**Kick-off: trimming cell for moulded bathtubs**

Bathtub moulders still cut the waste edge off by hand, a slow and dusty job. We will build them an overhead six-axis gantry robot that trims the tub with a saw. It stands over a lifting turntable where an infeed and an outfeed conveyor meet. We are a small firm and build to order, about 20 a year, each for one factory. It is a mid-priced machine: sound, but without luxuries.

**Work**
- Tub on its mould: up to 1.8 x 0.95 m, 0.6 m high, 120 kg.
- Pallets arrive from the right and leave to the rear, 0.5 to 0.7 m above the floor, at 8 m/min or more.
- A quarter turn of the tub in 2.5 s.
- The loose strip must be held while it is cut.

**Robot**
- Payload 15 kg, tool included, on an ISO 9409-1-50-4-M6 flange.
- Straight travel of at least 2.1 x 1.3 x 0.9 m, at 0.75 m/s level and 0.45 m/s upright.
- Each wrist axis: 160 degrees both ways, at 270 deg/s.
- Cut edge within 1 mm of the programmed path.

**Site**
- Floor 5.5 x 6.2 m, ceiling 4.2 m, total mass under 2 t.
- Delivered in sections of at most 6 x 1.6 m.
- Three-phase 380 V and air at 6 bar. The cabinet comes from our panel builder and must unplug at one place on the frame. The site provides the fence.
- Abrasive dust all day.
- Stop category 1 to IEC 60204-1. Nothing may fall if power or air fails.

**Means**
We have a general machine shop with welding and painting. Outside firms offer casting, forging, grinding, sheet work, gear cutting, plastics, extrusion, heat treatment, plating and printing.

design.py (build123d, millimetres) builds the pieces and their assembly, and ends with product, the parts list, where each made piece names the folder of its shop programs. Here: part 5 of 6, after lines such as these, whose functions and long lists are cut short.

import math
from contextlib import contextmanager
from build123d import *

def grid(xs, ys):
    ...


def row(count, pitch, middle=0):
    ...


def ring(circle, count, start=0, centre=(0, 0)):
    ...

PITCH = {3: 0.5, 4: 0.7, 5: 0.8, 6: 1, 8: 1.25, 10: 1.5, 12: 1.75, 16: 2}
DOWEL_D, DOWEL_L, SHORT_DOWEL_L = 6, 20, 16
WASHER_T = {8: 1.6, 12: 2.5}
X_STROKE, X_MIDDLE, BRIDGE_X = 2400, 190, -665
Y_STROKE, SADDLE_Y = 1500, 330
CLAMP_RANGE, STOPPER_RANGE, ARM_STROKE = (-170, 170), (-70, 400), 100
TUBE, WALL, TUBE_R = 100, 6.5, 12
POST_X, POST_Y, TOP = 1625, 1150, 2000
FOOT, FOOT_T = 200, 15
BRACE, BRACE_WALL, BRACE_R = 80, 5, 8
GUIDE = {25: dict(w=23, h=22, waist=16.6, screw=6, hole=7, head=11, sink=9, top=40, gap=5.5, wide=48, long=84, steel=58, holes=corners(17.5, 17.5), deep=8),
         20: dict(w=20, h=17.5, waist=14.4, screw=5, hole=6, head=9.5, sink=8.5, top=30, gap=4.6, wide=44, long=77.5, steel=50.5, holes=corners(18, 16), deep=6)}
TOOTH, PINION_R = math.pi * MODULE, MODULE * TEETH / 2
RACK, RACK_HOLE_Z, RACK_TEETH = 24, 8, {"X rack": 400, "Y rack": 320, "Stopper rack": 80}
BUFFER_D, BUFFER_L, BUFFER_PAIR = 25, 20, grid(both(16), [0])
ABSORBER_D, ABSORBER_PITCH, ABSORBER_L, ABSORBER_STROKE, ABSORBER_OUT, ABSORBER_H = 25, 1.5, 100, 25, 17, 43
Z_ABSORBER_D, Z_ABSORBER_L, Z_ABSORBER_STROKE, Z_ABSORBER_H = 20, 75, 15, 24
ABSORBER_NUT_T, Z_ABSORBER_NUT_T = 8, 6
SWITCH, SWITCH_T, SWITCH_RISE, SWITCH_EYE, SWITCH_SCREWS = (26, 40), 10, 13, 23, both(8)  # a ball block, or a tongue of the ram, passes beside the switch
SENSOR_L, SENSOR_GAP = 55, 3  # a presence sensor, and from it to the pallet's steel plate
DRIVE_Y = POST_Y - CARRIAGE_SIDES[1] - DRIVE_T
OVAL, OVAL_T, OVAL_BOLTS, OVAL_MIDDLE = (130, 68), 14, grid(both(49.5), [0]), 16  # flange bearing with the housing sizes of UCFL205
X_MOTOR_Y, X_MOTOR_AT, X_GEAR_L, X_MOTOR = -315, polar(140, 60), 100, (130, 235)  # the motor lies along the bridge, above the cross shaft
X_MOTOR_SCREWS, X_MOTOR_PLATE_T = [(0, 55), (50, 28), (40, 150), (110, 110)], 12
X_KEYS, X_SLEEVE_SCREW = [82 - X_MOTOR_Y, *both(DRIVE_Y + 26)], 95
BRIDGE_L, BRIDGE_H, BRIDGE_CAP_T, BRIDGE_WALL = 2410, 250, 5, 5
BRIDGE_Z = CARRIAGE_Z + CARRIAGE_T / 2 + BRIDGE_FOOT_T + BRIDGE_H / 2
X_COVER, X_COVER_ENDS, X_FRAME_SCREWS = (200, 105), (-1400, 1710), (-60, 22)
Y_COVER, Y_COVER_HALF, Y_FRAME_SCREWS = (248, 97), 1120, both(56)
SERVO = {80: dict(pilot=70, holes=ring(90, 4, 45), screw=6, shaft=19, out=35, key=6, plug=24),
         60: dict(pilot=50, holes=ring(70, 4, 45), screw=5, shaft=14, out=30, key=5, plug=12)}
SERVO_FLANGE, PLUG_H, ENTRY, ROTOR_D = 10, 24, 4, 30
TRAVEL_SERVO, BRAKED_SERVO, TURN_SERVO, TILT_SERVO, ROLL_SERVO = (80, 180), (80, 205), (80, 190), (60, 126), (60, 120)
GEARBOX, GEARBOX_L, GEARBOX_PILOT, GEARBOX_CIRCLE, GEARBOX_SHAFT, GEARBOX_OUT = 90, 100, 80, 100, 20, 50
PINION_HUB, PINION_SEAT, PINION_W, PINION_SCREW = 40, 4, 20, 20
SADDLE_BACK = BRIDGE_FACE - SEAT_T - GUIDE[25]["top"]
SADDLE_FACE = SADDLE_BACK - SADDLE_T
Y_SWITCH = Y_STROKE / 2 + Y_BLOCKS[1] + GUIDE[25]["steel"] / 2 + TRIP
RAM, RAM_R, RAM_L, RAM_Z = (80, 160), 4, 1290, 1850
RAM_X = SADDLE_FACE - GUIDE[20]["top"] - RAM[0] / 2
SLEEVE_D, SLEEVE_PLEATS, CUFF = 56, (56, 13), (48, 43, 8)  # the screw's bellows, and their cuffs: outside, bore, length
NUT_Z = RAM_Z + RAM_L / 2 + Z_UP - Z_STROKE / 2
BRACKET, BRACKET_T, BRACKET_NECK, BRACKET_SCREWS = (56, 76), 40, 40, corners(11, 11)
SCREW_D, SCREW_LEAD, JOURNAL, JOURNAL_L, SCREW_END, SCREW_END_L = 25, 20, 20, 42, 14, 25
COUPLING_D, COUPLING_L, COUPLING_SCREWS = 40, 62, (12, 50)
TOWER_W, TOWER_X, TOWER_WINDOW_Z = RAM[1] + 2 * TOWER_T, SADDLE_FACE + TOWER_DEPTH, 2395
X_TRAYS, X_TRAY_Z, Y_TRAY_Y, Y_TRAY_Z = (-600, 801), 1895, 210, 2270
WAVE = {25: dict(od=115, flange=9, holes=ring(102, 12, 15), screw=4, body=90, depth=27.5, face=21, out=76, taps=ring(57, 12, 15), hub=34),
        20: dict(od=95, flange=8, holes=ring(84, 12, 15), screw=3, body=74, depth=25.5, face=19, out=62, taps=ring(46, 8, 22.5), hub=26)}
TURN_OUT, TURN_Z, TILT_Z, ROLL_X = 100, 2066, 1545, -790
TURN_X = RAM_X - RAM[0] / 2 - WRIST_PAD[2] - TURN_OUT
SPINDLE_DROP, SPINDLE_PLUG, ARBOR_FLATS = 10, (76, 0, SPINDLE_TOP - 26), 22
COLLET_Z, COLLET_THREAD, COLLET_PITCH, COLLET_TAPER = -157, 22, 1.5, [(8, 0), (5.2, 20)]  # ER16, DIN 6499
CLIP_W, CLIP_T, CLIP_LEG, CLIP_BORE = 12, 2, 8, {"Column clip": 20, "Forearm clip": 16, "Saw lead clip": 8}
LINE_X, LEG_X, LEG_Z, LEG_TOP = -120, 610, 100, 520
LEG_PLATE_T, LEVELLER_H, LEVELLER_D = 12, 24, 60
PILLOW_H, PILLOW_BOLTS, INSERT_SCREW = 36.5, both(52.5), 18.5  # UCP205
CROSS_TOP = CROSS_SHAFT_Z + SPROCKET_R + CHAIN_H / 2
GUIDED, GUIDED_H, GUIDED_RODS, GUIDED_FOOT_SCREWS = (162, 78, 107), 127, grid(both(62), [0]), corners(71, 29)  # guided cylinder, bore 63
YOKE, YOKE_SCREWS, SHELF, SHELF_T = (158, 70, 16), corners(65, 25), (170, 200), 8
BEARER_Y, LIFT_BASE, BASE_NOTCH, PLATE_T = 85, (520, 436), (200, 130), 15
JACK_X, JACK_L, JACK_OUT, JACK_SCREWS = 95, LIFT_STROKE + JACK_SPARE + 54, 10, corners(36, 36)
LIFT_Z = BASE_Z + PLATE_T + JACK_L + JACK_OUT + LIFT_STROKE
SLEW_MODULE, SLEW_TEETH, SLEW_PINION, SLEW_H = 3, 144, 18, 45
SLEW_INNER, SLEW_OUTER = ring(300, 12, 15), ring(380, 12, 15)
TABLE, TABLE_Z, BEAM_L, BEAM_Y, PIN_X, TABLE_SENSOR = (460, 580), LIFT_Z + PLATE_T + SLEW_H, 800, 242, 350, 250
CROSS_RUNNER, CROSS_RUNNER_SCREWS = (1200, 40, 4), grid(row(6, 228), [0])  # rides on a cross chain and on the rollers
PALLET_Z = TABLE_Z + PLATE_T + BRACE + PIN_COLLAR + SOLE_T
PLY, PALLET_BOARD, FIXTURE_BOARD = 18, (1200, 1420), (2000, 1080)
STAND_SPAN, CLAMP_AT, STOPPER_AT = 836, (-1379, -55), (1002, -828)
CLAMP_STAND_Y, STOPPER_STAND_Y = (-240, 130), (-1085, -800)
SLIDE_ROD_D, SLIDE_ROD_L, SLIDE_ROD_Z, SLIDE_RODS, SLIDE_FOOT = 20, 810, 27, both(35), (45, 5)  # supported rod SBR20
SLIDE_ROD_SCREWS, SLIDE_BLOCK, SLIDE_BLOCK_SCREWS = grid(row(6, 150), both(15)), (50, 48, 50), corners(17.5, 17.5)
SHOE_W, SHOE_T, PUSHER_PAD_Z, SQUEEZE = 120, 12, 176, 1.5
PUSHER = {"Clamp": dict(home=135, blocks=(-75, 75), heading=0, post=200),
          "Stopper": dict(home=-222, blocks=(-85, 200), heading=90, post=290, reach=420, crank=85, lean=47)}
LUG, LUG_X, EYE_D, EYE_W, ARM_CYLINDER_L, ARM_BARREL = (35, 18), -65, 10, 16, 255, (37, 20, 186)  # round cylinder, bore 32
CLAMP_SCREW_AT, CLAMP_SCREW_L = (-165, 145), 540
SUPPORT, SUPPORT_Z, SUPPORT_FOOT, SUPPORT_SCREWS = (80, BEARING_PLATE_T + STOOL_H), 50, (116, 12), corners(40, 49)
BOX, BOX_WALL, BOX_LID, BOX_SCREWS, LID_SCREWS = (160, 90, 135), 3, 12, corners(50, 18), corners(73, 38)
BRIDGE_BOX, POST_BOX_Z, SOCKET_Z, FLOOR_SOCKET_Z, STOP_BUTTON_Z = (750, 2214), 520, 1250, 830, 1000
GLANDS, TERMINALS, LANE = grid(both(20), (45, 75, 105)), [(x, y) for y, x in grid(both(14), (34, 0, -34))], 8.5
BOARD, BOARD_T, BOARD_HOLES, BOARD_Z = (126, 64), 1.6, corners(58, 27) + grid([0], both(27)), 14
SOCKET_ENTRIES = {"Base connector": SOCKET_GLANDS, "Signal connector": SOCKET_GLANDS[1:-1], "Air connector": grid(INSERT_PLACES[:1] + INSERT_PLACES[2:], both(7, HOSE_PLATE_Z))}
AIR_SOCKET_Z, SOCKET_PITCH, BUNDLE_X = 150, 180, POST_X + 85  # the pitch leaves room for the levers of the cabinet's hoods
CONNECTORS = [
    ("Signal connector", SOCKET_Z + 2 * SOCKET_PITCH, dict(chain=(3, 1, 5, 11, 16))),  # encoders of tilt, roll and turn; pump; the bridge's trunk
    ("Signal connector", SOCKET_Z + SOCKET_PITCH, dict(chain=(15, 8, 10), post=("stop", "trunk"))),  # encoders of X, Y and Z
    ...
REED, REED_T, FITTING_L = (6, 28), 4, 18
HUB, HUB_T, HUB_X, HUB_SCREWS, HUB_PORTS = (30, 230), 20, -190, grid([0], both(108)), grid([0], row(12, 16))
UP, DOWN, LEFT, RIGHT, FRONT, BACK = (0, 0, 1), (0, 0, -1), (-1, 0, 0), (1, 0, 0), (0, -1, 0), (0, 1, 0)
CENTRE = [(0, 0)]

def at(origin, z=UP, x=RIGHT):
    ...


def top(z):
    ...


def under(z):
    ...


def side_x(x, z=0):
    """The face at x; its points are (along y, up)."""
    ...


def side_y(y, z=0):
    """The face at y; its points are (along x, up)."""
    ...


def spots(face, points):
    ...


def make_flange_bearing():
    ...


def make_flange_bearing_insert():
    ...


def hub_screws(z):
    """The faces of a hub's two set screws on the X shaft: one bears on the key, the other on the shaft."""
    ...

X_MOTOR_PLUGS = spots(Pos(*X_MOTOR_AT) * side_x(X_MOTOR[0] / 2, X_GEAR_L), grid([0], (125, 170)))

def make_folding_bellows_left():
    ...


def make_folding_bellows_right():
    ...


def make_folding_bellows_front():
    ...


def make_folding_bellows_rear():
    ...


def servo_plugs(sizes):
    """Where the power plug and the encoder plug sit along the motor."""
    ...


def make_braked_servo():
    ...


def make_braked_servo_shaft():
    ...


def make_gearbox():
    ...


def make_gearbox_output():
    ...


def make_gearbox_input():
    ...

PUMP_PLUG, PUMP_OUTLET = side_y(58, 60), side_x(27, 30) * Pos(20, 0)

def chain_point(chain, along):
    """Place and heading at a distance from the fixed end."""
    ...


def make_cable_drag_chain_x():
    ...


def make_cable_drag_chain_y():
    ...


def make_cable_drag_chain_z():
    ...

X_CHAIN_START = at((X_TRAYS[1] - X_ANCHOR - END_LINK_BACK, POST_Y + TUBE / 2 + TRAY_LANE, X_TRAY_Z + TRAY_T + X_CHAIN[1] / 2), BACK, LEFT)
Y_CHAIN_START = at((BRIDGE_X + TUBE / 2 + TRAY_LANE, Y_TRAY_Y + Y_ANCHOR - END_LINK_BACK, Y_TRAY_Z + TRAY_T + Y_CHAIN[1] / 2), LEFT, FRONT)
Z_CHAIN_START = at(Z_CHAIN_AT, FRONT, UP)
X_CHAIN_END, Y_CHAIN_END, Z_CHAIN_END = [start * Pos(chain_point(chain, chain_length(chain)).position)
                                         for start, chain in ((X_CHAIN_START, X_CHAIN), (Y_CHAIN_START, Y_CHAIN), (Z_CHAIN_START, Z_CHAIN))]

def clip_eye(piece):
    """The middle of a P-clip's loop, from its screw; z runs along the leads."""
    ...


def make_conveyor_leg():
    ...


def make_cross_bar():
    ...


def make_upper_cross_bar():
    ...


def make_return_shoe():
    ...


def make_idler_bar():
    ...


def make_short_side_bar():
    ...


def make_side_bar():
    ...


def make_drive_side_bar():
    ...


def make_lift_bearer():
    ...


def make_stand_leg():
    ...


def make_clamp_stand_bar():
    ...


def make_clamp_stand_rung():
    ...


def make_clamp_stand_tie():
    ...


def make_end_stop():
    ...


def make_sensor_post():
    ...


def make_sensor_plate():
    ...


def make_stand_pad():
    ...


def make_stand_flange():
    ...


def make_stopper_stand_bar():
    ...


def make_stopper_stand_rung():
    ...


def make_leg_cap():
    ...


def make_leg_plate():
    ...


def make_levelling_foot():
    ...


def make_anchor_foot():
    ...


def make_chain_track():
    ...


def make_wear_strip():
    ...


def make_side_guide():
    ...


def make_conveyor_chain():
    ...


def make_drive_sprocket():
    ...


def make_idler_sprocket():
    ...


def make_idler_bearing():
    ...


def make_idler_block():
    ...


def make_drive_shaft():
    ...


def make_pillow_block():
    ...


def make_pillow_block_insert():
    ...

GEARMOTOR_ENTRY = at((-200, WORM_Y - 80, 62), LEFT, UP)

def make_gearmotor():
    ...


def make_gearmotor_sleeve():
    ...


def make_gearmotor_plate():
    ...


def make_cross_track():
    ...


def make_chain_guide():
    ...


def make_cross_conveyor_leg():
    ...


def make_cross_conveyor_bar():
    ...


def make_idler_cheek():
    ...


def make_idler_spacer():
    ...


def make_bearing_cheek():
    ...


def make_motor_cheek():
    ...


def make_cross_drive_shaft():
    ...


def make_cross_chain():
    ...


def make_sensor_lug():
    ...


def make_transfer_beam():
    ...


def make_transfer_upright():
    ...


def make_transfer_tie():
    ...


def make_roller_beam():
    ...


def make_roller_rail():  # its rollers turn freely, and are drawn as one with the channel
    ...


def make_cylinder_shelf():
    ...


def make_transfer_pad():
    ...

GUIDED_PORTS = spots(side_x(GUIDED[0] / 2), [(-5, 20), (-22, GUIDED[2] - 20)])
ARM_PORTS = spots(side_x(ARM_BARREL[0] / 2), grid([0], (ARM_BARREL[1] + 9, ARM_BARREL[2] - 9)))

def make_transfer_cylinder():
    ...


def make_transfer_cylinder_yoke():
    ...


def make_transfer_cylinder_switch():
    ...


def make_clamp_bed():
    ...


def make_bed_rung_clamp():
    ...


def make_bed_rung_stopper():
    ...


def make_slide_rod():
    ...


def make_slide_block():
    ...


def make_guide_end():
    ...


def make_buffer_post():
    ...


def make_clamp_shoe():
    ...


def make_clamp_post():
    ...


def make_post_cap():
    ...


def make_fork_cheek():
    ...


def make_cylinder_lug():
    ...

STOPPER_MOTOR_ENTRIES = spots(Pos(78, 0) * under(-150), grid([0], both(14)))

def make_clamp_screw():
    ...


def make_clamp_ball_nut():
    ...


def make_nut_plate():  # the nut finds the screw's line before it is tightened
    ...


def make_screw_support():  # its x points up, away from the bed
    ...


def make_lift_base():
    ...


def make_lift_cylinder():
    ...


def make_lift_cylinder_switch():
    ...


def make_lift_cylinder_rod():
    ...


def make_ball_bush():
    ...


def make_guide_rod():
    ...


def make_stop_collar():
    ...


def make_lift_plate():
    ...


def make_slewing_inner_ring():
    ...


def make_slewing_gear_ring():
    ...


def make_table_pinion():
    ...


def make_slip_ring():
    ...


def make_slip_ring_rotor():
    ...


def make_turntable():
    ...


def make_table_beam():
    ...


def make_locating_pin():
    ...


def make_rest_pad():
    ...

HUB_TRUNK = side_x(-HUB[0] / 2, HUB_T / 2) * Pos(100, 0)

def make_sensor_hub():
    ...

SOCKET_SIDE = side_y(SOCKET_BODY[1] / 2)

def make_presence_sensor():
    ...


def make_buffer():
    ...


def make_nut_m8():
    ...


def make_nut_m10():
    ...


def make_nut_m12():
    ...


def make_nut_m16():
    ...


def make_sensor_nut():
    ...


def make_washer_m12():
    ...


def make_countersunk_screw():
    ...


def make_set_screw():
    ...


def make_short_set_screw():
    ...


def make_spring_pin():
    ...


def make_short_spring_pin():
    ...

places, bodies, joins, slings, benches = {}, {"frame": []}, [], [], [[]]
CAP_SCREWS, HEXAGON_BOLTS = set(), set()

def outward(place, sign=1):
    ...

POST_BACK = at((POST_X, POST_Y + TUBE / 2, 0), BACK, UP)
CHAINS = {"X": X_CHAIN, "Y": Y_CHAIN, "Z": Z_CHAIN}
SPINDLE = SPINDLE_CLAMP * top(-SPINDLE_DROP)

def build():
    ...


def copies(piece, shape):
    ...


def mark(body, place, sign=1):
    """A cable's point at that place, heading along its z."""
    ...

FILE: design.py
def between(start, bends, end, radius=40):
    """The points that lead from one mark round the corners (body, x, y, z) to another; the marks themselves are left out."""
    points, way = [Vector(start[1]), *[Vector(bend[1:]) for bend in bends], Vector(end[1])], []
    for bend, before, here, after in zip(bends, points, points[1:], points[2:]):
        come, go = here - before, after - here
        reach = min(radius, 0.48 * come.length, 0.48 * go.length)
        way += [[bend[0], [round(v, 1) for v in here + leg.normalized() * run], [round(v, 3) for v in leg.normalized()]] for leg, run in ((come, -reach), (go, reach))]
    return way


def cable(d, *stretches, finish="black rubber", radius=50):
    """Lists of marks, with lists of corners between them."""
    through = list(stretches[0])
    for bends, marks in zip(stretches[1::2], stretches[2::2]):
        through += between(through[-1], bends, marks[0], radius) + marks
    return {"d": d, "finish": finish, "through": through}


def ahead(point, distance):
    """The corner that lies so far ahead of a mark."""
    return (point[0], *(Vector(point[1]) + Vector(point[2]) * distance))


def through_chain(axis, across, high):
    start, fixed, moving = {"X": (X_CHAIN_START, "frame", "bridge"), "Y": (Y_CHAIN_START, "bridge", "saddle"), "Z": (Z_CHAIN_START, "saddle", "ram")}[axis]
    chain, stations = CHAINS[axis], [(fixed, 0)]
    for k, (length, turn) in enumerate(chain[3]):
        count, done = 6 if turn > 90 else 1, stations[-1][1]
        stations += [(fixed if k < 2 else moving, done + length * (n + 1) / count) for n in range(count)]
    return [mark(body, start * chain_point(chain, along) * at((0, high, across), RIGHT, BACK)) for body, along in stations]


def plug(body, piece, copy, sizes, which):
    return mark(body, places[piece][copy - 1] * side_x(sizes[0] / 2 + SERVO[sizes[0]]["plug"] - ENTRY, servo_plugs(sizes)[which]), -1)


def gland(box, k):
    """In through a box's gland, and down to the board's terminal."""
    body, place = ("bridge", "frame")[box], places["Junction box"][box]
    across, high = GLANDS[k]
    return [mark(body, place * side_x(BOX[0] / 2 + 18) * Pos(across, high), -1), mark(body, place * side_x(BOX[0] / 2 - 6) * Pos(across, high), -1),
            mark(body, place * Pos(*TERMINALS[k], BOARD_Z + BOARD_T), -1)]


def backward(marks):
    return [[body, point, [-v for v in way]] for body, point, way in reversed(marks)]


def outlet(*lead):
    """Where the lead of that way and lane leaves its connector."""
    for piece, z, ways in CONNECTORS:
        leads = [(way, lane) for way, lanes in ways.items() for lane in lanes]
        if lead in leads:
            return mark("frame", POST_BACK * Pos(z, 0) * SOCKET_SIDE * Pos(*SOCKET_ENTRIES[piece][leads.index(lead)]))


def to_bridge(lane):
    """From its connector up beside the post and through the X chain."""
    across, high = row(6, LANE)[lane % 6], row(3, LANE)[lane // 6]
    start, chain, x = outlet("chain", lane), through_chain("X", across, high), BUNDLE_X + LANE + high
    (_, y, z), (_, lane_y, lane_z) = start[1], chain[0][1]
    return [[start], [("frame", x, y, z), ("frame", x, lane_y, z + 120), ("frame", x, lane_y, lane_z)], chain]


def to_saddle(lane):
    run, chain = to_bridge(lane), through_chain("Y", row(14, LANE)[lane], 0)
    return run + [[("bridge", chain[0][1][0], *run[-1][-1][1][1:]), ahead(chain[0], -200)], chain]


def to_wrist(lane):
    across, high = row(4, LANE)[lane % 4], row(2, LANE)[lane // 4]
    run, chain = to_saddle(lane), through_chain("Z", across, high)
    (x, y, _), (_, lane_x, turn_y, _), z = chain[0][1], ahead(run[-1][-1], 150), 2372 + high
    return run + [[ahead(run[-1][-1], 150), ("saddle", lane_x, turn_y, z), ("saddle", lane_x, y, z), ("saddle", x, y, z)], chain]


def abreast(way, offset):
    """The corners of one lead, which lies that far beside the middle of its bundle."""
    points = [Vector(bend[1:]) for bend in way]
    legs = [(after - before).normalized() for before, after in zip(points, points[1:])]
    offset, bends = Vector(offset), []
    for bend, point, come, go in zip(way, points, legs[:1] + legs, legs + legs[-1:]):
        offset -= come * (offset.dot(come + go) / come.dot(come + go))
        bends.append((bend[0], *(point + offset)))
    return bends


def clipped(piece):
    return [(place * clip_eye(piece)).position for place in places[piece]]


# Between two clips each wrist axis has a loop for half a turn each way, which is too short to reach the blade.
def down_column(start, k):
    """From the Z chain up to the column's front clip, round its back, and down through its other two."""
    (front, _, rear), (x, y, z) = clipped("Column clip"), Z_CHAIN_END.position
    low, crest, back = z - 180, front.Z + 50, TURN_X - 64
    way = [("ram", x, y, z - 100), ("ram", x, y, low), ("column", front.X, front.Y, low), ("column", front.X, front.Y, crest),
           ("column", back, front.Y, crest), ("column", back, rear.Y, crest), ("column", rear.X, rear.Y, crest), ("column", rear.X, rear.Y, rear.Z - 30)]
    return [ahead(start, 50)] + abreast(way, ring(12, 5)[k])


def along_forearm(k):
    """From the column's lowest clip, on the side away from the saw, through the clip on top of the forearm."""
    rear, (clip,), x = clipped("Column clip")[-1], clipped("Forearm clip"), TURN_X + 70
    way = [("column", rear.X - 8, rear.Y + 15, rear.Z - 85), ("column", TURN_X - 10, clip.Y + 85, TILT_Z - 25), ("forearm", x, clip.Y + 75, TILT_Z - 25),
           ("forearm", x, clip.Y + 75, clip.Z), ("forearm", x, clip.Y, clip.Z), ("forearm", clip.X + 35, clip.Y, clip.Z)]
    return abreast(way, ring(8.5, 3)[k])


def to_floor(lane):
    """From its connector down beside the post, and along the floor to under the conveyor."""
    x, y, z = BUNDLE_X + LANE * (lane // 7), POST_Y + TUBE / 2 + 8 + LANE * (lane % 7), 6 + LANE * (3 - lane // 7)
    start = outlet("floor", lane)
    over_foot = [("frame", x, y, z + FOOT_T), ("frame", POST_X - 160, y, z + FOOT_T), ("frame", POST_X - 260, y, z)]
    return [start], [("frame", x, *start[1][1:]), *over_foot, ("frame", LINE_X + 420 - LANE * (lane % 7), y, z)]


def over_floor(lane, d, bends, end, radius=50):
    """A lead that leaves its lane to pass under the first of these corners, and rises to it."""
    start, way = to_floor(lane)
    (_, lane_x, _, z), (_, x, y, _) = way[-1], bends[0]
    return cable(d, start, way + [("frame", lane_x, y, z), ("frame", x, y, 6), *bends], [end], radius=radius)


def to_stopper(k, x):
    """A slack loop from the floor up to the stopper's carriage, inside its stand."""
    y, middle = STOPPER_STAND_Y[0] + 31 + 7 * k, STOPPER_AT[0]
    return [("frame", middle + 200, y, 110), ("frame", middle + 260, y, 200), ("stopper", x, y, 200), ("stopper", x, y, 290)]


def to_arm_cylinder(k, end):
    """On from that loop to a port or a switch of the arm's cylinder."""
    _, x, _, z = near = ahead(end, -40)
    way = to_stopper(k, x)
    return way[:-1] + [("stopper", x, way[-1][2], z), near]


def lay_cables():
    laid = []
    for which, d in enumerate((7, 6)):  # power with brake, then encoder
        end, run = mark("bridge", places["X gear motor"][0] * X_MOTOR_PLUGS[which] * top(PLUG_H - ENTRY), -1), to_bridge(14 + which)
        x, (_, y, z) = BRIDGE_X + 212 + LANE * which, run[-1][-1][1]
        under_tray = [("bridge", x, *point) for point in ((y, z), (1000, Y_TRAY_Z - 8), (X_MOTOR_Y + 60, Y_TRAY_Z - 8))]
        laid.append(cable(d + 1 - which, *run, [*under_tray, ahead(end, -40 - LANE * which)], [end]))
        end, run = plug("saddle", "Travel servo", 2, TRAVEL_SERVO, which), to_saddle(7 + which)
        laid.append(cable(d, *run, [ahead(run[-1][-1], 200), ("saddle", *ahead(end, -70)[1:3], 2480), ahead(end, -70)], [end]))
        end, run = plug("ram", "Braked servo", 2, BRAKED_SERVO, which), to_saddle(9 + which)
        held = [mark("saddle", places["Cable cleat"][0] * at((8 * which - 4, y, 3.6), FRONT)) for y in (12, -12)]
        _, x, _, z = crest = ahead(held[1], 70)
        slack = [("saddle", x, 465, z), ("saddle", x, 465, z - 190), ("saddle", x, 520, z - 190)]  # pays out as the ram rises
        rise = [("ram", -770 + 40 * which, 490, 3170), ("ram", -790 + 30 * which, 490, end[1][2])]
        laid.append(cable(d, *run, [ahead(run[-1][-1], 150), ahead(held[0], -70)], held, [crest, *slack, *rise, ahead(end, -90)], [end]))
        end, run = plug("ram", "Turn servo", 1, TURN_SERVO, which), to_wrist(4 + which)
        _, x, y, z = drop = ahead(run[-1][-1], 90)
        laid.append(cable(d, *run, [drop, ("ram", x - 70, y, z), ahead(end, -45)], [end]))
        end, run = plug("column", "Tilt servo", 1, TILT_SERVO, which), to_wrist(6 - 3 * which)
        way, (_, x, y, z) = down_column(run[-1][-1], 3 + which), ahead(end, -55)
        laid.append(cable(d, *run, way[:-1] + [(*way[-1][:3], z + 105), ("column", x, y, z + 75), ahead(end, -55)], [end]))
        end, run = plug("forearm", "Roll servo", 1, ROLL_SERVO, which), to_wrist(which)
        rise = ("forearm", ROLL_X - 55, SADDLE_Y + 55, end[1][2] + 70)
        laid.append(cable(d, *run, down_column(run[-1][-1], 2 - which) + along_forearm(2 - which) + [rise, ahead(end, -70)], [end]))
    end, run = mark("tool", SPINDLE * Pos(*SPINDLE_PLUG)), to_wrist(2)
    held, (x, y, z) = clipped("Saw lead clip")
    loop = [("forearm", x, held.Y, held.Z), ("forearm", x, held.Y, z - 55), ("tool", x, y, z - 55)]
    laid.append(cable(8, *run, down_column(run[-1][-1], 0) + along_forearm(0), [mark("forearm", at(held, RIGHT, UP) * top(-CLIP_W))], loop, [end]))
    end, run = mark("saddle", places["Grease pump"][0] * PUMP_PLUG * top(-ENTRY), -1), to_saddle(11)
    laid.append(cable(5, *run, [ahead(run[-1][-1], 120), ahead(end, -70)], [end]))
    start, end = mark("saddle", places["Grease pump"][0] * PUMP_OUTLET * top(-ENTRY)), mark("saddle", Pos(RAM_X, SADDLE_Y) * side_x(28, NUT_Z + BRACKET_T / 2 + 6), -1)
    _, x, y, z = out = ahead(start, 32)
    inward = [(x, TOWER_WINDOW_Z + 4), (SADDLE_BACK + 16, TOWER_WINDOW_Z + 4), (SADDLE_BACK + 16, NUT_Z + 46), (SADDLE_FACE - 14, NUT_Z + 46)]
    way = [out, ("saddle", x, y - 70, z - 70), ("saddle", x, y - 70, TOWER_WINDOW_Z + 60), *[("saddle", u, SADDLE_Y, v) for u, v in inward], ahead(end, -12)]
    laid.append(cable(4, [start], way, [end], finish="white plastic", radius=14))  # grease line to the ball nut

    def lead(body, piece, copy):
        return mark(body, places[piece][copy - 1] * under(-SENSOR_L))

    def side_lead(body, copy, hand):
        return mark(body, places["Side limit switch"][copy - 1] * side_x(-hand * SWITCH[0] / 2, SWITCH_T / 2))

    run = to_bridge(16)
    laid.append(cable(6, *run, [ahead(run[-1][-1], 170), ahead(gland(0, 5)[0], -160)], gland(0, 5)))  # trunk of the bridge's board
    for copy, k, side in ((3, 0, -1), (4, 1, 1)):  # Y limits, out through the cover ends and under the bridge
        start = side_lead("bridge", copy, side)
        _, x, y, z = out = ahead(start, Y_COVER_HALF - Y_SWITCH + 25)
        x -= 55
        below = [("bridge", *point, BRIDGE_Z - BRIDGE_H / 2 - 4.5) for point in ((x, y), (x, 0.92 * y), (BRIDGE_X, 0.85 * y), (BRIDGE_X, 920), (-600, 920))]
        laid.append(cable(4, [start], [out, ("bridge", x, y, z - 50), *below, ahead(gland(0, k)[0], -70)], gland(0, k), radius=20))
    for copy, k, hand in ((5, 3, -1), (6, 4, 1)):  # Z limits, between stop and ball block, through the saddle and back down the Y chain
        start, chain = side_lead("saddle", copy, 1), backward(through_chain("Y", row(14, LANE)[copy + 7], 0))
        x, y, z, out = SADDLE_FACE - 12, SADDLE_Y + 2.5 * hand, NUT_Z + 42, ahead(start, 16)
        past_stop = [out, ("saddle", x, out[2], z + 10 * hand)]
        over_bridge = [("saddle", SADDLE_BACK + 20, y, z), *[("saddle", u, y, TOWER_WINDOW_Z) for u in (SADDLE_BACK + 20, -660)], ("saddle", -620, 440, 2500)]
        laid.append(cable(4, [start], past_stop + [("saddle", x, y, z), *over_bridge, ahead(chain[0], -110)], chain,
                          [ahead(chain[-1], 420), ahead(gland(0, k)[0], -120)], gland(0, k), radius=20))

    def to_post_box(k):
        _, x, y, z = above = ahead(gland(1, k)[0], -70)
        return [("frame", POST_X + 62, y, z), above]

    for copy, hand, cover in zip((1, 2), (-1, 1), X_COVER_ENDS):  # X limits
        start = side_lead("frame", copy, hand)
        _, x, y, z = out = ahead(start, abs(cover - start[1][0]) + 30)
        way = [out, ("frame", x, y + 90, z), ("frame", x, y + 90, 1880), ("frame", POST_X + 62, y + 80, 1880)]
        laid.append(cable(4, [start], way + to_post_box(copy - 1), gland(1, copy - 1), radius=20))

    def down_post(name, ends):
        """From its connector down outside the bundles, and in from above."""
        start, above = outlet("post", name), ahead(ends[0], -40)
        out = ("frame", BUNDLE_X + 4 * LANE, *start[1][1:])
        return cable(6, [start], [out, (*out[:2], *above[2:]), above], ends)

    laid.append(down_post("trunk", gland(1, 5)))  # trunk of the post's board
    laid.append(down_post("stop", [mark("frame", Pos(POST_X, POST_Y + TUBE / 2 + 25) * under(STOP_BUTTON_Z + 34))]))  # stop button
    for copy in (1, 2):  # presence sensors, to the slip ring's rotor
        beam = places["Table beam"][copy - 1]
        way = [("table", *(beam * Pos(*point)).position) for point in ((TABLE_SENSOR, 0, -32), (440, 0, -32), (440, -110, -25), (5, -BEAM_Y, 10))]
        laid.append(cable(3, [lead("table", "Presence sensor", copy)], way, [mark("table", beam * Pos(5, -BEAM_Y, -37), -1)], radius=20))
    start = mark("lift", Pos(LINE_X, 0) * side_y(40, LIFT_Z - 50))
    laid.append(cable(6, [start], [ahead(start, 200), ("frame", LINE_X + 150, 240, 6), ("frame", LINE_X + 150, 1266, 6), ("frame", POST_X + 62, 1266, 6)] + to_post_box(3), gland(1, 3)))
    laid.append(cable(3, [gland(1, 3)[1], gland(1, 4)[2]]))  # the second sensor's cores

    ends = [(7, plug("lift", "Braked servo", 1, BRAKED_SERVO, 0)), (6, plug("lift", "Braked servo", 1, BRAKED_SERVO, 1))]
    ends += [(8, mark("frame", place * side_y(-65.75, z), -1)) for place in places["Lift cylinder"] for z in (12, JACK_L - 12)]
    for lane, (d, end) in enumerate(ends):  # the table's servo, and the lift's air
        laid.append(over_floor(lane, d, [ahead(end, -end[1][1] - 400 - LANE * lane)], end))
    ends = [mark("frame", place * port * top(FITTING_L), -1) for place in places["Transfer cylinder"] for port in GUIDED_PORTS]
    ends += [mark("frame", place * GEARMOTOR_ENTRY * top(-ENTRY), -1) for place in places["Gearmotor"]]
    for lane, end in enumerate(ends, 6):  # the transfer's air, and the two conveyors' motors
        laid.append(over_floor(lane, 8, [ahead(end, -55)], end))
    for which, d in enumerate((7, 6)):  # the motors of clamp and stopper
        end = plug("frame", "Travel servo", 1, TRAVEL_SERVO, which)
        laid.append(over_floor(12 + which, d, [ahead(end, -100 - LANE * which)], end))
        end = mark("stopper", places["Stopper gear motor"][0] * STOPPER_MOTOR_ENTRIES[which] * top(-ENTRY), -1)
        laid.append(over_floor(14 + which, d, to_stopper(4 + which, end[1][0] + 15 * which)[:-1] + [ahead(end, -108)], end))
    switches = [[], []]  # for each hub: the start of a lead, and its corners down to the floor
    for n, port in enumerate(ARM_PORTS):
        end = mark("stopper barrel", places["Arm cylinder"][0] * port * top(FITTING_L), -1)
        laid.append(over_floor(18 + n, 6, to_arm_cylinder(n, end), end))
        end = mark("stopper barrel", places["Arm cylinder switch"][n] * top(1), -1)
        switches[1].append((backward([end])[0], to_arm_cylinder(2 + n, end)[::-1]))
    for copy in range(3, len(places["Presence sensor"]) + 1):
        rises = f"Presence sensor-{copy}" in bodies["transfer"]
        start = lead("transfer" if rises else "frame", "Presence sensor", copy)
        _, x, y, z = out = ahead(start, 40)
        slack = [("transfer", x, y - 110, z - 30), ("frame", x, y - 110, z - 110), ("frame", x, y - 20 - copy, z - 140)]  # pays out as the transfer rises
        switches[x > LINE_X].append((start, [out, *slack] if rises else [out, ("frame", x, y - 20 - copy, z - 40)]))
    for piece, floor in (("Transfer cylinder switch", True), ("Lift cylinder switch", False)):
        for n, place in enumerate(places[piece]):
            start = mark("frame", place * top(1))
            switches[n // 2].append((start, [ahead(start, 30 + 5 * n)] * floor))
    for lane, (hub, leads, hand) in enumerate(zip(places["Sensor hub"], switches, (-1, 1)), 20):
        end = mark("frame", hub * HUB_TRUNK * top(PLUG_H), -1)  # its trunk
        _, x, y, z = near = ahead(end, -70)
        laid.append(over_floor(lane, 8, [("frame", x, y + hand * 140, z), near], end))
        ports = sorted(spots(hub * top(HUB_T + PLUG_H), HUB_PORTS), key=lambda port: port.position.Y)
        for k, ((start, bends), port) in enumerate(zip(leads, ports[-len(leads):])):
            end = mark("frame", port, -1)
            _, _, port_y, z = above = ahead(end, -30 - 3 * k)
            lane_x = LINE_X + hand * (LIFT_BASE[0] / 2 + 15 + 5 * k)
            floor = [("frame", x, y, 3) for x, y in (bends[-1][1:3], (lane_x, bends[-1][2]), (lane_x, 0.6 * port_y))] + [("frame", lane_x, 0.6 * port_y, z)] if bends else []
            laid.append(cable(3, [start], (bends + floor or [ahead(start, 40 + k)]) + [above], [end], radius=20))
    on_post, on_base = [mark("frame", place * side_x(20, 3.5), -1) for place in places["Earth lug"]]
    start, above = outlet("post", "earth"), ahead(on_post, -40)
    out = ahead(start, 45)
    laid.append(cable(4, [start], [out, (*out[:2], *above[2:]), above], [on_post], finish="green plastic"))
    laid.append({**over_floor(22, 4, [ahead(on_base, -50)], on_base), "finish": "green plastic"})
    return laid


# ======== Lists of pieces
WHITE, BLACK, GREY, SLATE, SILVER = "#ece8de paint", "#1c1c1e paint", "#b4b2a8 paint", "#8a8c86 paint", "aluminium"
STEEL, ALLOY = "mild steel S235", "aluminium 6061-T6"

MADE = [
    (STEEL, WHITE, ["Left hand post", "Right hand post", "Supply post", "Foot plate", "End plate", "Front runway", "Rear runway", "Runway cap", "Tie",
                    "Runway brace", "Tie brace", "Brace pad", "Runway seat", "Carriage plate", "Drive plate", "Bridge", "Bridge cap",
                    "Bridge foot", "Upper seat", "Lower seat", "X chain shelf", "Conveyor leg", "Cross bar", "Idler bar", "Short side bar", "Side bar",
                    "Drive side bar", "Lift bearer", "Stand leg", "Clamp stand bar", "Clamp stand rung", "Stopper stand bar", "Stopper stand rung",
                    "Bed rung clamp", "Bed rung stopper", "Leg cap", "Leg plate", "Chain track", "Gearmotor plate", "Lift base", "Lift plate",
                    "Clamp stand tie", "Upper cross bar", "End stop", "Sensor post", "Sensor plate", "Stand pad", "Stand flange", "X motor plate",
                    "Cross conveyor leg", "Cross conveyor bar", "Transfer beam", "Transfer upright", "Transfer tie", "Roller beam", "Cylinder shelf", "Transfer pad"]),
    (STEEL, BLACK, ["X cover end", "Y cover end", "X cover frame", "Y cover frame", "Tower", "Tower cap", "Vent cover", "Guide end", "Clamp shoe", "Stopper shoe",
                    "Clamp post", "Stopper post", "Post cap", "Fork cheek", "Cylinder lug", "Nut plate", "Blocking arm", "Arm hub"]),
    (STEEL, GREY, ["Chain tray", "Y chain shelf", "Z chain guide", "Z chain arm", "Clamp bed", "Turntable", "Table beam"]),
    (STEEL, SLATE, ["Cross track", "Idler cheek", "Bearing cheek", "Motor cheek", "Sensor lug", "Stopper bed", "Motor disc"]),
    (STEEL, "#e2e0d8 paint", ["Ram tube", "Ram web", "Ram seat", "Ram end", "Wrist pad"]),
    (STEEL, "zinc steel", ["Tie shim", "Idler spacer"]),
    (STEEL, "#6b4a3c paint", ["Idler block"]),
    (STEEL, "blackened steel", ["Bearing retainer", "Stop collar", "Rest pad", "Pallet sole"]),
    ("wear steel 450 HB", "blackened steel", ["Round eye", "Slotted eye"]),
    ("case-hardening steel 16MnCr5", "ground steel", ["Locating pin"]),
    ("steel C45", "steel", ["Drive shaft", "Cross drive shaft", "Centring ring"]),
    ("hardened shaft steel", "ground steel", ["Guide rod"]),
    ("aluminium 6063-T6", SILVER, ["Side guide"]),
    (ALLOY, "#e2e0d8 paint", ["Ram foot", "Bearing plate", "Motor stool", "Turn housing", "Wrist column"]),
    (ALLOY, SILVER, ["Stop block", "Z stop", "Nut bracket", "Tilt housing", "Roll housing", "Output plug", "Neck plug", "Forearm", "Tool flange", "Spindle seat",
                     "Spindle cap", "Motor hanger"]),
    (ALLOY, "black anodised aluminium", ["Saddle"]),
    ("acetal (POM)", "white plastic", ["Wear strip", "Chain guide", "Runner", "Cross runner", "Return shoe", "Mould peg"]),
    ("acetal (POM)", "black plastic", ["Mould stop"]),
    ("plywood", "#dcb29c paint", ["Pallet board", "Fixture board"]),
    ("pine", "pine", ["Batten"]),
    ("FR4", "green", ["Sensor board"]),
    (STEEL, GREY, ["Buffer post"]),
]


def threads(face, points, d, depth, pitch=None, male=False):
    return [{"male": male, "d": d, "pitch": pitch or PITCH[d], "from": list(spot.position), "to": list((spot * top(-depth)).position)} for spot in spots(face, points)]


def hub_threads(z):
    over_key, over_shaft = hub_screws(z)
    return threads(over_key, CENTRE, 6, 6.7) + threads(over_shaft, CENTRE, 6, 10)


def sold(name, *parts):
    """The parts (piece, material, finish, grams, threads if any) of one bought unit."""
    return {piece: {"bought": name, "material": material, "finish": finish, "grams": grams, **({"threads": tapped[0]} if tapped else {})}
            for piece, material, finish, grams, *tapped in parts}


def sold_guide(axis, size, length):
    g = GUIDE[size]
    return sold(f"profile rail and carriage {size}, standard, {length} long",
                (axis + " rail", "bearing steel", "ground steel", round(length * {25: 3.21, 20: 2.21}[size])),
                (axis + " block", "bearing steel", "ground steel", {25: 510, 20: 300}[size], threads(top(g["top"]), g["holes"], g["screw"], g["deep"])))


def sold_servo(piece, rating, grams, shaft):
    return sold(f"AC servo motor 230 V {rating}, 17-bit absolute encoder, keyed shaft", (piece, "aluminium", BLACK, grams), (piece + " shaft", "steel", "steel", shaft))


def sold_wave(name, size, rating, grams):
    w = WAVE[size]
    return sold(f"strain wave reducer, sealed unit {size} on crossed rollers, {rating}", (name + " reducer", "alloy steel", "blackened steel", grams[0]),
                (name + " output", "bearing steel", "steel", grams[1], threads(top(w["face"]), w["taps"], 4, 12)), (name + " wave generator", "alloy steel", "steel", grams[2]))


def list_pieces():
    barrel = threads(top(0), CENTRE, 12, SENSOR_L, 1, male=True)
    return {
        **{name: {"folder": name.lower().replace(" ", "_"), "material": material, "finish": finish} for material, finish, names in MADE for name in names},
        **sold_guide("X", 25, 2800), **sold_guide("Y", 25, 1920), **sold_guide("Z", 20, 1280),
        **sold(f"supported rod SBR20, {SLIDE_ROD_L} long, with sealed ball blocks", ("Slide rod", "steel", "steel", 2700),
               ("Slide block", "aluminium", "aluminium", 200, threads(top(SLIDE_BLOCK[2]), SLIDE_BLOCK_SCREWS, 6, 11))),
        **{piece: {"bought": f"gear rack, module 2, 24 x 24 x {teeth * TOOTH:.0f}, hardened", "material": "steel C45", "finish": "blackened steel", "grams": round(25.4 * teeth)}
           for piece, teeth in RACK_TEETH.items()},
        **sold("spur gear, module 2, 32 teeth, hardened, keyed bore 20",
               ("Pinion", "case-hardened steel", "steel", 630, threads(side_y(PINION_HUB / 2, PINION_SCREW), CENTRE, 6, 10))),
        **sold("spur gear, module 2, 32 teeth, hardened, keyed bore 25", ("X pinion", "case-hardened steel", "steel", 630, hub_threads(PINION_SCREW))),
        **sold(f"keyed shafting 25 h9, keyway 8 to DIN 6885, {2 * (DRIVE_Y + GEARBOX_OUT)} long", ("X shaft", "steel C45", "steel", 8100)),
        **sold("AC servo gear motor 230 V 1500 W, 300 rpm, 45 N m, parallel hollow shaft 25, brake, 17-bit absolute encoder",
               ("X gear motor", "aluminium", BLACK, 14500, threads(under(0), [(x, -y) for x, y in X_MOTOR_SCREWS], 8, 16)),
               ("X gear motor sleeve", "steel", "steel", 600, hub_threads(X_SLEEVE_SCREW))),
        **sold("two-bolt flange bearing 205 with long inner ring, shaft 25", ("Flange bearing", "cast iron", "green paint", 525),
               ("Flange bearing insert", "bearing steel", "steel", 115, threads(side_y(17, OVAL_MIDDLE + INSERT_SCREW), CENTRE, 6, 4.5))),
        **sold("parallel key DIN6885 A 8 x 7 x 40, steel C45", ("Parallel key", "steel C45", "bright steel", 17)),
        **sold("planetary gearbox 90, 10 to 1, 50 N m, 5 arcmin",
               ("Gearbox", "steel", "grey steel", 2600, threads(top(0), ring(GEARBOX_CIRCLE, 4, 45), 6, 14) + threads(under(-GEARBOX_L), SERVO[80]["holes"], 6, 14)),
               ("Gearbox output", "steel", "steel", 420), ("Gearbox input", "steel", "steel", 170)),
        **sold_servo("Travel servo", "750 W, 2.39 N m, 3000 rpm, brake 3.2 N m", 3200, 170), **sold_servo("Braked servo", "1000 W, 4 N m, 2500 rpm, brake 6 N m", 4200, 170),
        **sold_servo("Turn servo", "750 W, 2.39 N m, 5000 rpm, brake", 3300, 170), **sold_servo("Tilt servo", "400 W, 1.27 N m, 5000 rpm, brake", 1650, 85),
        **sold_servo("Roll servo", "200 W, 0.64 N m, 5000 rpm, brake", 1250, 85),
        **sold_wave("Turn", 25, "80 to 1, 63 N m", (1430, 600, 260)), **sold_wave("Tilt", 25, "50 to 1, 39 N m", (1430, 600, 270)),
        **sold_wave("Roll", 20, "50 to 1, 25 N m", (940, 370, 150)),
        **sold(f"ball screw and nut {SCREW_D} x {SCREW_LEAD}, thread {RAM_L} long, ends machined",
               ("Ball screw", "bearing steel", "steel", 4800, threads(top(RAM_L + JOURNAL_L), CENTRE, JOURNAL, 15, 1, male=True)), ("Ball nut", "bearing steel", "grey steel", 660)),
        **sold(f"ball screw and nut {SCREW_D} x {SCREW_LEAD} with wipers, thread {CLAMP_SCREW_L} long, one end machined",
               ("Clamp screw", "bearing steel", "steel", 2100, threads(top(CLAMP_SCREW_L + JOURNAL_L), CENTRE, JOURNAL, 15, 1, male=True)),
               ("Clamp ball nut", "bearing steel", "grey steel", 660)),
        **sold("motor bracket with sealed fixed bearing, journal 20, for an 80 flange",
               ("Screw support", "aluminium", "black anodised aluminium", 1500, threads(top(SUPPORT[1]), SERVO[80]["holes"], 6, 12)), ("Screw support ring", "bearing steel", "steel", 150)),
        **{name + " screw bellows": {"bought": f"round folding bellows {SLEEVE_D} x 1100 with cuffs, {name.lower()}", "material": "coated fabric", "finish": "#161616 fabric", "grams": 110}
           for name in ("Upper", "Lower")},
        **sold("angular contact ball bearing 7204 B, matched back to back", ("Thrust inner ring", "bearing steel", "steel", 50), ("Thrust outer ring", "bearing steel", "steel", 60)),
        **sold("deep groove ball bearing 6004-2RS", ("Tail inner ring", "bearing steel", "steel", 32), ("Tail outer ring", "bearing steel", "steel", 37)),
        **sold("precision lock nut M20 x 1", ("Bearing nut", "steel", "blackened steel", 38, threads(top(13), CENTRE, JOURNAL, 13, 1))),
        **sold("disc coupling 40, keyed bores 14 and 19, 12 N m", ("Coupling", "aluminium", "aluminium", 170, threads(side_y(-COUPLING_D / 2), grid([0], COUPLING_SCREWS), 6, 11))),
        **{"Folding bellows " + name: {"bought": f"folding bellows {size} with hook-and-loop ends, {name}", "material": "coated fabric", "finish": "#161616 fabric", "grams": grams}
           for name, size, grams in (("left", "200 x 105", 950), ("right", "200 x 105", 950), ("front", "248 x 97", 750), ("rear", "248 x 97", 750))},
        **{piece: entry for axis, grams, end in (("X", 1300, 25), ("Y", 2150, 35), ("Z", 1050, 17))
           for piece, entry in sold(f"energy chain {CHAINS[axis][0]} x {CHAINS[axis][1]} with end links", ("Cable drag chain " + axis, "PA6", "black plastic", grams),
                                    ("End link " + axis, "PA6", "grey plastic", end), ("Towing link " + axis, "PA6", "black plastic", end + 5)).items()},
        **sold("grease pump 24 V 10 W with cartridge", ("Grease pump", "aluminium", "dark grey paint", 700), ("Grease cartridge", "PP", "white plastic", 170)),
        **sold("three-phase spindle motor 100, 380 V 2200 W, 18000 rpm, 1.2 N m, air cooled, ER16",
               ("Saw spindle", "steel", "stainless steel", 6100), ("Spindle fan cowl", "PA6", "dark grey plastic", 300),
               ("Saw arbor", "steel", "steel", 195, threads(under(COLLET_Z), CENTRE, COLLET_THREAD, 12, COLLET_PITCH, male=True))),
        **sold("spring collet ER16, 8 mm, DIN 6499", ("Collet", "spring steel", "ground steel", 20)),
        **sold("collet nut ER16, M22 x 1.5", ("Collet nut", "steel", "steel", 35, threads(top(10), CENTRE, COLLET_THREAD, 12, COLLET_PITCH))),
        **sold("diamond saw blade 40 x 2 on a shank of 8", ("Saw blade", "steel", "blackened steel", 45)),
        **sold("levelling foot M12 x 100, base 60", ("Levelling foot", "steel", "zinc steel", 290, threads(top(LEVELLER_H + 100), CENTRE, 12, 100, male=True))),
        **sold("bolt-down levelling foot M12 x 100, base 110", ("Anchor foot", "steel", "zinc steel", 490, threads(top(LEVELLER_H + 100), CENTRE, 12, 100, male=True))),
        **sold("roller chain 16B-1, 417 pitches, with a cranked link", ("Conveyor chain", "steel", "blackened steel", 28600)),
        **sold("roller chain 16B-1, 203 pitches, with a cranked link", ("Cross chain", "steel", "blackened steel", 13900)),
        **sold("roller rail 50 x 880, 12 rollers 40 on sealed ball bearings, 1000 N each", ("Roller rail", "steel", "zinc steel", 3900)),
        **sold("sprocket 16B-1, 13 teeth, bore 25, cross drilled", ("Drive sprocket", "steel C45", "blackened steel", 1250)),
        **sold("idler sprocket 16B-1, 13 teeth, on its ball bearing", ("Idler sprocket", "steel C45", "blackened steel", 950), ("Idler bearing", "bearing steel", "steel", 100)),
        **sold("pillow block UCP205, shaft 25", ("Pillow block", "cast iron", "green paint", 715),
               ("Pillow block insert", "bearing steel", "steel", 115, threads(side_y(17, INSERT_SCREW), CENTRE, 6, 4.5))),
        **sold("worm gear motor 380 V 370 W, 28 rpm, 70 N m, hollow shaft 25", ("Gearmotor", "aluminium", "grey paint", 10000), ("Gearmotor sleeve", "steel", "steel", 670)),
        **sold("three-phase gear motor 380 V 120 W, 45 rpm, 23 N m, brake, absolute encoder",
               ("Stopper gear motor", "aluminium", SLATE, 6000, threads(top(0), ring(GEARBOX_CIRCLE, 4, 45), 6, 14)),
               ("Stopper motor cowl", "PA6", "#2a302e plastic", 300), ("Stopper motor shaft", "steel", "steel", 420)),
        **sold("round air cylinder 32 x 100 with rod eye, 483 N at 6 bar, with two reed switches 24 V and piloted check valves", ("Arm cylinder", "aluminium", "aluminium", 340),
               ("Arm cylinder rod", "stainless steel", "stainless steel", 230), ("Arm cylinder switch", "PA6", "black plastic", 2)),
        **sold("guided air cylinder 63 x 50, 1870 N at 6 bar, with two reed switches 24 V and piloted check valves",
               ("Transfer cylinder", "aluminium", "aluminium", 2700, threads(under(0), GUIDED_FOOT_SCREWS, 10, 22)),
               ("Transfer cylinder yoke", "steel", "nickel", 2400, threads(top(GUIDED_H), YOKE_SCREWS, 10, YOKE[2])), ("Transfer cylinder switch", "PA6", "black plastic", 2)),
        **sold("flanged plain bush 12 x 14 x 12, flange 20, plastic", ("Pivot bush", "filled pa6 with solid lubricant", "dark grey plastic", 1)),
        **sold("shoulder screw 12 x 100, M10, ISO 7379, 12.9", ("Pivot screw", "alloy steel 12.9", "blackened steel", 111, threads(top(0), CENTRE, 10, 16, male=True))),
        **sold("shoulder screw 10 x 16, M8, ISO 7379, 12.9", ("Eye screw", "alloy steel 12.9", "blackened steel", 24, threads(top(0), CENTRE, 8, 13, male=True))),
        **sold("compact air cylinder 80 x 105, 3016 N at 6 bar, with two reed switches 24 V and piloted check valves", ("Lift cylinder", "aluminium", "aluminium", 2100, threads(under(0), JACK_SCREWS, 10, 20)),
               ("Lift cylinder rod", "stainless steel", "stainless steel", 340, threads(top(0), CENTRE, 12, 20)), ("Lift cylinder switch", "PA6", "black plastic", 2)),
        **sold("linear ball bush 40 x 60 x 151, tandem, with piloted flange", ("Ball bush", "bearing steel", "ground steel", 1900)),
        **sold("four-point slewing bearing, outer ring with 144 teeth of module 3", ("Slewing inner ring", "steel", "steel", 11500),
               ("Slewing gear ring", "steel", "blackened steel", 14500, threads(top(SLEW_H), SLEW_OUTER, 8, 20))),
        **sold("spur gear, module 3, 18 teeth, hardened, keyed bore 20",
               ("Table pinion", "case-hardened steel", "steel", 490, threads(side_y(PINION_HUB / 2, PINION_SCREW), CENTRE, 6, 10))),
        **sold("flanged slip ring 56, 6 ways, 24 V 2 A", ("Slip ring", "aluminium", "black paint", 280), ("Slip ring rotor", "aluminium", "aluminium", 150)),
        **sold("enclosure 160 x 90 x 147, IP65, with six M12 glands",
               ("Junction box", "ABS", "black plastic", 280, threads(top(BOX[2]), LID_SCREWS, 4, 12) + threads(top(BOARD_Z), BOARD_HOLES, 3, 9))),
        **sold("clear lid with gasket for enclosure 160 x 90", ("Junction box lid", "PC", "clear", 80)),
        **sold("modular heavy-duty connector in a surface housing 24 B, coded, 500 V 40 A: 6 power modules (3 contacts of 40 A and 4 of 10 A), earth bar, 7 EMC glands M16",
               ("Base connector", "aluminium", "grey paint", 900)),
        **sold("modular heavy-duty connector in a surface housing 24 B, coded, 50 V 5 A: 3 screened modules (8 contacts), 2 signal modules (17 contacts), 1 blank, 5 glands M16",
               ("Signal connector", "aluminium", "grey paint", 900)),
        **sold("modular heavy-duty connector in a surface housing 24 B, coded, 10 bar: 5 two-way air modules (4 for 8 mm, 1 for 6 mm), 1 blank, entry plate with 10 grommets",
               ("Air connector", "aluminium", "grey paint", 900)),
        **sold("emergency stop button in a yellow box, 2 NC, 24 V", ("Stop station", "ABS", "yellow plastic", 150), ("Stop button", "ABS", "red plastic", 20)),
        **sold("inductive proximity switch, flat 40 x 26 x 10, range 4, PNP NC, 24 V", ("Side limit switch", "PA6", "yellow plastic", 20)),
        **sold("inductive proximity sensor M12 x 1, range 6, PNP NO, 24 V", ("Presence sensor", "brass", "nickel", 25, barrel)),
        **sold("sensor distributor with 12 M8 ports and their plugs, 24 V 2 A, IP67", ("Sensor hub", "PA6", "black plastic", 220)),
        **sold("hydraulic shock absorber M25 x 1.5, stroke 25, 136 J",
               ("Shock absorber", "steel", "blackened steel", 290, threads(top(0), CENTRE, ABSORBER_D, ABSORBER_L, ABSORBER_PITCH, male=True))),
        **sold("thin nut M25 x 1.5", ("Absorber nut", "steel", "blackened steel", 25, threads(top(ABSORBER_NUT_T), CENTRE, ABSORBER_D, ABSORBER_NUT_T, ABSORBER_PITCH))),
        **sold("hydraulic shock absorber M20 x 1.5, stroke 15, 90 J",
               ("Z shock absorber", "steel", "blackened steel", 140, threads(top(0), CENTRE, Z_ABSORBER_D, Z_ABSORBER_L, ABSORBER_PITCH, male=True))),
        **sold("thin nut M20 x 1.5", ("Z absorber nut", "steel", "blackened steel", 10, threads(top(Z_ABSORBER_NUT_T), CENTRE, Z_ABSORBER_D, Z_ABSORBER_NUT_T, ABSORBER_PITCH))),
        **sold("pull-out dowel ISO 8735 6 x 16", ("Short dowel", "steel", "ground steel", 3)),
        **sold("rubber buffer 25 x 20 with M6 stud", ("Buffer", "rubber", "black rubber", 18, threads(top(0), CENTRE, 6, 12, male=True))),
        **sold("grommet for a hole of 8.5 in 5 mm plate", ("Grommet", "rubber", "black rubber", 1)),
        **sold("blanking plug 7 for a gland", ("Blanking plug", "PA6", "black plastic", 1)),
        **sold("cleat for two leads of 6 to 7", ("Cable cleat", "PA6", "black plastic", 8)),
        **{piece: {"bought": f"rubber-lined P-clip {d} x {CLIP_W} for M5", "material": "steel", "finish": "black rubber", "grams": d // 2} for piece, d in CLIP_BORE.items()},
        **sold("crimp lug M6, 6 mm2, for the protective earth", ("Earth lug", "copper", "tin", 3)),
        **sold("spring pin ISO 8752 8 x 40", ("Short spring pin", "spring steel", "blackened steel", 10)),
        **sold("spring pin ISO 8752 8 x 50", ("Spring pin", "spring steel", "blackened steel", 12)),
        **{f"Cap screw M{size}x{length}": {"bought": f"ISO4762 M{size}x{length}"} for size, length in sorted(CAP_SCREWS)},
        **{f"Hexagon bolt M{size}x{length}": {"bought": f"ISO4017 M{size}x{length}"} for size, length in sorted(HEXAGON_BOLTS)},
        **{f"Nut M{size}": {"bought": f"ISO4032 M{size}"} for size in (8, 10, 12, 16)},
        "Lock nut M5": {"bought": "ISO7040 M5"}, "Sensor nut": {"bought": "ISO4035 M12x1"}, "Sealing washer": {"bought": "NYLON M5"}, "Short wood screw": {"bought": "WOOD 5x20"},
        "Medium wood screw": {"bought": "WOOD 5x35"}, "Countersunk screw": {"bought": "ISO10642 M5x16"}, "Wood screw": {"bought": "WOOD 5x50"},
        **{f"Washer M{size}": {"bought": f"ISO7089 M{size}"} for size in WASHER_T},
        "Set screw": {"bought": "ISO4026 M6x10"}, "Short set screw": {"bought": "ISO4026 M6x6"}, "Dowel": {"bought": f"ISO2338 {DOWEL_D}x{DOWEL_L}"},
    }


def joint(name, kind, on, moves, piece, copy, axis, stroke=None, **more):
    """A joint through the origin of that copy."""
    return {"name": name, "type": kind, "on": on, "moves": moves, "at": list(places[piece][copy - 1].position), "axis": list(axis), **({"range": list(stroke)} if stroke else {}), **more}


def meshed(follows, drive, ratio, *pair):
    return {"follows": follows, "drive": drive, "ratio": ratio, "between": list(pair)}


def geared(*couple):
    """Two parts of one bought reducer or ball screw."""
    return {**meshed(*couple), "unit": True}


def arm_joints(copy, name):
    """An arm's pivot, its cylinder's foot, and the rod in that cylinder."""
    axis, barrel = outward(places["Arm hub"][copy - 1]), places["Arm cylinder"][copy - 1]
    return [joint(name + " arm", "hinge", name, name + " arm", "Arm hub", copy, axis),
            joint(name + " barrel", "hinge", name, name + " barrel", "Arm cylinder", copy, axis),
            joint(name + " rod", "slide", name + " barrel", name + " rod", "Arm cylinder", copy, outward(barrel), (0, ARM_STROKE))]


def arm_loop(copy, name):
    eye = places["Arm cylinder"][copy - 1] * top(ARM_CYLINDER_L)
    return {"between": [name + " rod", name + " arm"], "at": list(eye.position), "axis": outward(places["Arm hub"][copy - 1])}


def driven(name, fixed, moving, rated, peak, speed, brake=False):
    return {"joint": name, "by": [fixed, moving], "rated": rated, "peak": peak, "speed": speed, "brake": brake}


# name, the body that carries it, the pinion's axis
GEAR_DRIVES = [("table", "lift", UP), ("y", "saddle", LEFT)]
ARMS = [(1, "stopper")]
# name, the conveyor that turns it, its chain, its axis
IDLERS = [("right idler", "conveyor", "Conveyor chain-1", RIGHT), ("left idler", "conveyor", "Conveyor chain-2", RIGHT),
          ("front idler", "cross conveyor", "Cross chain-1", FRONT), ("rear idler", "cross conveyor", "Cross chain-2", FRONT)]
CLAMPED = LINE_X - FIXTURE_BOARD[0] / 2 + SQUEEZE - BUFFER_L - BRACE / 2 - CLAMP_AT[0] - PUSHER["Clamp"]["home"]
PUSHED_HOME = LINE_X + FIXTURE_BOARD[0] / 2 - SQUEEZE + BUFFER_D / 2 - STOPPER_AT[0] - PUSHER["Stopper"]["home"]
ON_ROLLERS = round(CROSS_TOP) + CROSS_RUNNER[2] - PALLET_Z  # so far down, the lift leaves the pallet on the raised rollers
ROLLING = math.degrees(1 / PINION_R)

if __name__ == "__main__":
    build()
    assembly = Compound(children=[
        *copies("Cable drag chain X", make_cable_drag_chain_x()),  # Cable drag chain X
        *copies("Cable drag chain Y", make_cable_drag_chain_y()),  # Cable drag chain Y
        *copies("Cable drag chain Z", make_cable_drag_chain_z()),  # Cable drag chain Z
        *copies("Folding bellows left", make_folding_bellows_left()),  # Folding bellows left
        *copies("Folding bellows right", make_folding_bellows_right()),  # Folding bellows right
        *copies("Folding bellows front", make_folding_bellows_front()),  # Folding bellows front
        *copies("Folding bellows rear", make_folding_bellows_rear()),  # Folding bellows rear
        *copies("Conveyor leg", make_conveyor_leg()),  # Conveyor leg
        *copies("Leg cap", make_leg_cap()),  # Leg cap
        *copies("Leg plate", make_leg_plate()),  # Leg plate
        *copies("Cross bar", make_cross_bar()),  # Cross bar
        *copies("Idler bar", make_idler_bar()),  # Idler bar
        *copies("Short side bar", make_short_side_bar()),  # Short side bar
        *copies("Upper cross bar", make_upper_cross_bar()),  # Upper cross bar
        *copies("Side bar", make_side_bar()),  # Side bar
        *copies("Drive side bar", make_drive_side_bar()),  # Drive side bar
        *copies("Lift bearer", make_lift_bearer()),  # Lift bearer
        *copies("Cylinder shelf", make_cylinder_shelf()),  # Cylinder shelf
        *copies("Chain track", make_chain_track()),  # Chain track
        *copies("Gearmotor plate", make_gearmotor_plate()),  # Gearmotor plate
        *copies("End stop", make_end_stop()),  # End stop
        *copies("Sensor post", make_sensor_post()),  # Sensor post
        *copies("Sensor plate", make_sensor_plate()),  # Sensor plate
        *copies("Stand pad", make_stand_pad()),  # Stand pad
        *copies("Cross conveyor leg", make_cross_conveyor_leg()),  # Cross conveyor leg
        *copies("Cross conveyor bar", make_cross_conveyor_bar()),  # Cross conveyor bar
        *copies("Cross track", make_cross_track()),  # Cross track
        *copies("Idler cheek", make_idler_cheek()),  # Idler cheek
        *copies("Bearing cheek", make_bearing_cheek()),  # Bearing cheek
        *copies("Motor cheek", make_motor_cheek()),  # Motor cheek
        *copies("Sensor lug", make_sensor_lug()),  # Sensor lug
        *copies("Stand leg", make_stand_leg()),  # Stand leg
        *copies("Stopper stand rung", make_stopper_stand_rung()),  # Stopper stand rung
        *copies("Bed rung stopper", make_bed_rung_stopper()),  # Bed rung stopper
        *copies("Stopper stand bar", make_stopper_stand_bar()),  # Stopper stand bar
        *copies("Stand flange", make_stand_flange()),  # Stand flange
        *copies("Clamp stand rung", make_clamp_stand_rung()),  # Clamp stand rung
        *copies("Bed rung clamp", make_bed_rung_clamp()),  # Bed rung clamp
        *copies("Clamp stand bar", make_clamp_stand_bar()),  # Clamp stand bar
        *copies("Clamp stand tie", make_clamp_stand_tie()),  # Clamp stand tie
        *copies("Levelling foot", make_levelling_foot()),  # Levelling foot
        *copies("Nut M12", make_nut_m12()),  # Nut M12
        *copies("Anchor foot", make_anchor_foot()),  # Anchor foot
        *copies("Lift base", make_lift_base()),  # Lift base
        *copies("Lift cylinder rod", make_lift_cylinder_rod()),  # Lift cylinder rod
        *copies("Lift cylinder switch", make_lift_cylinder_switch()),  # Lift cylinder switch
        *copies("Lift cylinder", make_lift_cylinder()),  # Lift cylinder
        *copies("Ball bush", make_ball_bush()),  # Ball bush
        *copies("Sensor hub", make_sensor_hub()),  # Sensor hub
        *copies("Lift plate", make_lift_plate()),  # Lift plate
        *copies("Guide rod", make_guide_rod()),  # Guide rod
        *copies("Slip ring", make_slip_ring()),  # Slip ring
        *copies("Slip ring rotor", make_slip_ring_rotor()),  # Slip ring rotor
        *copies("Gearbox", make_gearbox()),  # Gearbox
        *copies("Gearbox output", make_gearbox_output()),  # Gearbox output
        *copies("Gearbox input", make_gearbox_input()),  # Gearbox input
        *copies("Table pinion", make_table_pinion()),  # Table pinion
        *copies("Set screw", make_set_screw()),  # Set screw
        *copies("Braked servo", make_braked_servo()),  # Braked servo
        *copies("Braked servo shaft", make_braked_servo_shaft()),  # Braked servo shaft
        *copies("Slewing inner ring", make_slewing_inner_ring()),  # Slewing inner ring
        *copies("Slewing gear ring", make_slewing_gear_ring()),  # Slewing gear ring
        *copies("Stop collar", make_stop_collar()),  # Stop collar
        *copies("Nut M10", make_nut_m10()),  # Nut M10
        *copies("Turntable", make_turntable()),  # Turntable
        *copies("Table beam", make_table_beam()),  # Table beam
        *copies("Locating pin", make_locating_pin()),  # Locating pin
        *copies("Countersunk screw", make_countersunk_screw()),  # Countersunk screw
        *copies("Presence sensor", make_presence_sensor()),  # Presence sensor
        *copies("Sensor nut", make_sensor_nut()),  # Sensor nut
        *copies("Rest pad", make_rest_pad()),  # Rest pad
        *copies("Transfer cylinder yoke", make_transfer_cylinder_yoke()),  # Transfer cylinder yoke
        *copies("Transfer cylinder switch", make_transfer_cylinder_switch()),  # Transfer cylinder switch
        *copies("Transfer cylinder", make_transfer_cylinder()),  # Transfer cylinder
        *copies("Transfer tie", make_transfer_tie()),  # Transfer tie
        *copies("Transfer pad", make_transfer_pad()),  # Transfer pad
        *copies("Transfer beam", make_transfer_beam()),  # Transfer beam
        *copies("Transfer upright", make_transfer_upright()),  # Transfer upright
        *copies("Roller beam", make_roller_beam()),  # Roller beam
        *copies("Roller rail", make_roller_rail()),  # Roller rail
        *copies("Drive shaft", make_drive_shaft()),  # Drive shaft
        *copies("Drive sprocket", make_drive_sprocket()),  # Drive sprocket
        *copies("Spring pin", make_spring_pin()),  # Spring pin
        *copies("Pillow block", make_pillow_block()),  # Pillow block
        *copies("Pillow block insert", make_pillow_block_insert()),  # Pillow block insert
        *copies("Short set screw", make_short_set_screw()),  # Short set screw
        *copies("Gearmotor", make_gearmotor()),  # Gearmotor
        *copies("Gearmotor sleeve", make_gearmotor_sleeve()),  # Gearmotor sleeve
        *copies("Short spring pin", make_short_spring_pin()),  # Short spring pin
        *copies("Buffer", make_buffer()),  # Buffer
        *copies("Side guide", make_side_guide()),  # Side guide
        *copies("Wear strip", make_wear_strip()),  # Wear strip
        *copies("Return shoe", make_return_shoe()),  # Return shoe
        *copies("Idler block", make_idler_block()),  # Idler block
        *copies("Idler bearing", make_idler_bearing()),  # Idler bearing
        *copies("Idler sprocket", make_idler_sprocket()),  # Idler sprocket
        *copies("Nut M16", make_nut_m16()),  # Nut M16
        *copies("Conveyor chain", make_conveyor_chain()),  # Conveyor chain
        *copies("Flange bearing", make_flange_bearing()),  # Flange bearing
        *copies("Flange bearing insert", make_flange_bearing_insert()),  # Flange bearing insert
        *copies("Cross drive shaft", make_cross_drive_shaft()),  # Cross drive shaft
        *copies("Washer M12", make_washer_m12()),  # Washer M12
        *copies("Chain guide", make_chain_guide()),  # Chain guide
        *copies("Idler spacer", make_idler_spacer()),  # Idler spacer
        *copies("Cross chain", make_cross_chain()),  # Cross chain
        *copies("Clamp bed", make_clamp_bed()),  # Clamp bed
        *copies("Slide rod", make_slide_rod()),  # Slide rod
        *copies("Slide block", make_slide_block()),  # Slide block
        *copies("Buffer post", make_buffer_post()),  # Buffer post
        *copies("Guide end", make_guide_end()),  # Guide end
        *copies("Nut M8", make_nut_m8()),  # Nut M8
        *copies("Clamp shoe", make_clamp_shoe()),  # Clamp shoe
        *copies("Clamp post", make_clamp_post()),  # Clamp post
        *copies("Post cap", make_post_cap()),  # Post cap
        *copies("Cylinder lug", make_cylinder_lug()),  # Cylinder lug
        *copies("Fork cheek", make_fork_cheek()),  # Fork cheek
        *copies("Nut plate", make_nut_plate()),  # Nut plate
        *copies("Clamp screw", make_clamp_screw()),  # Clamp screw
        *copies("Clamp ball nut", make_clamp_ball_nut()),  # Clamp ball nut
        *copies("Screw support", make_screw_support()),  # Screw support
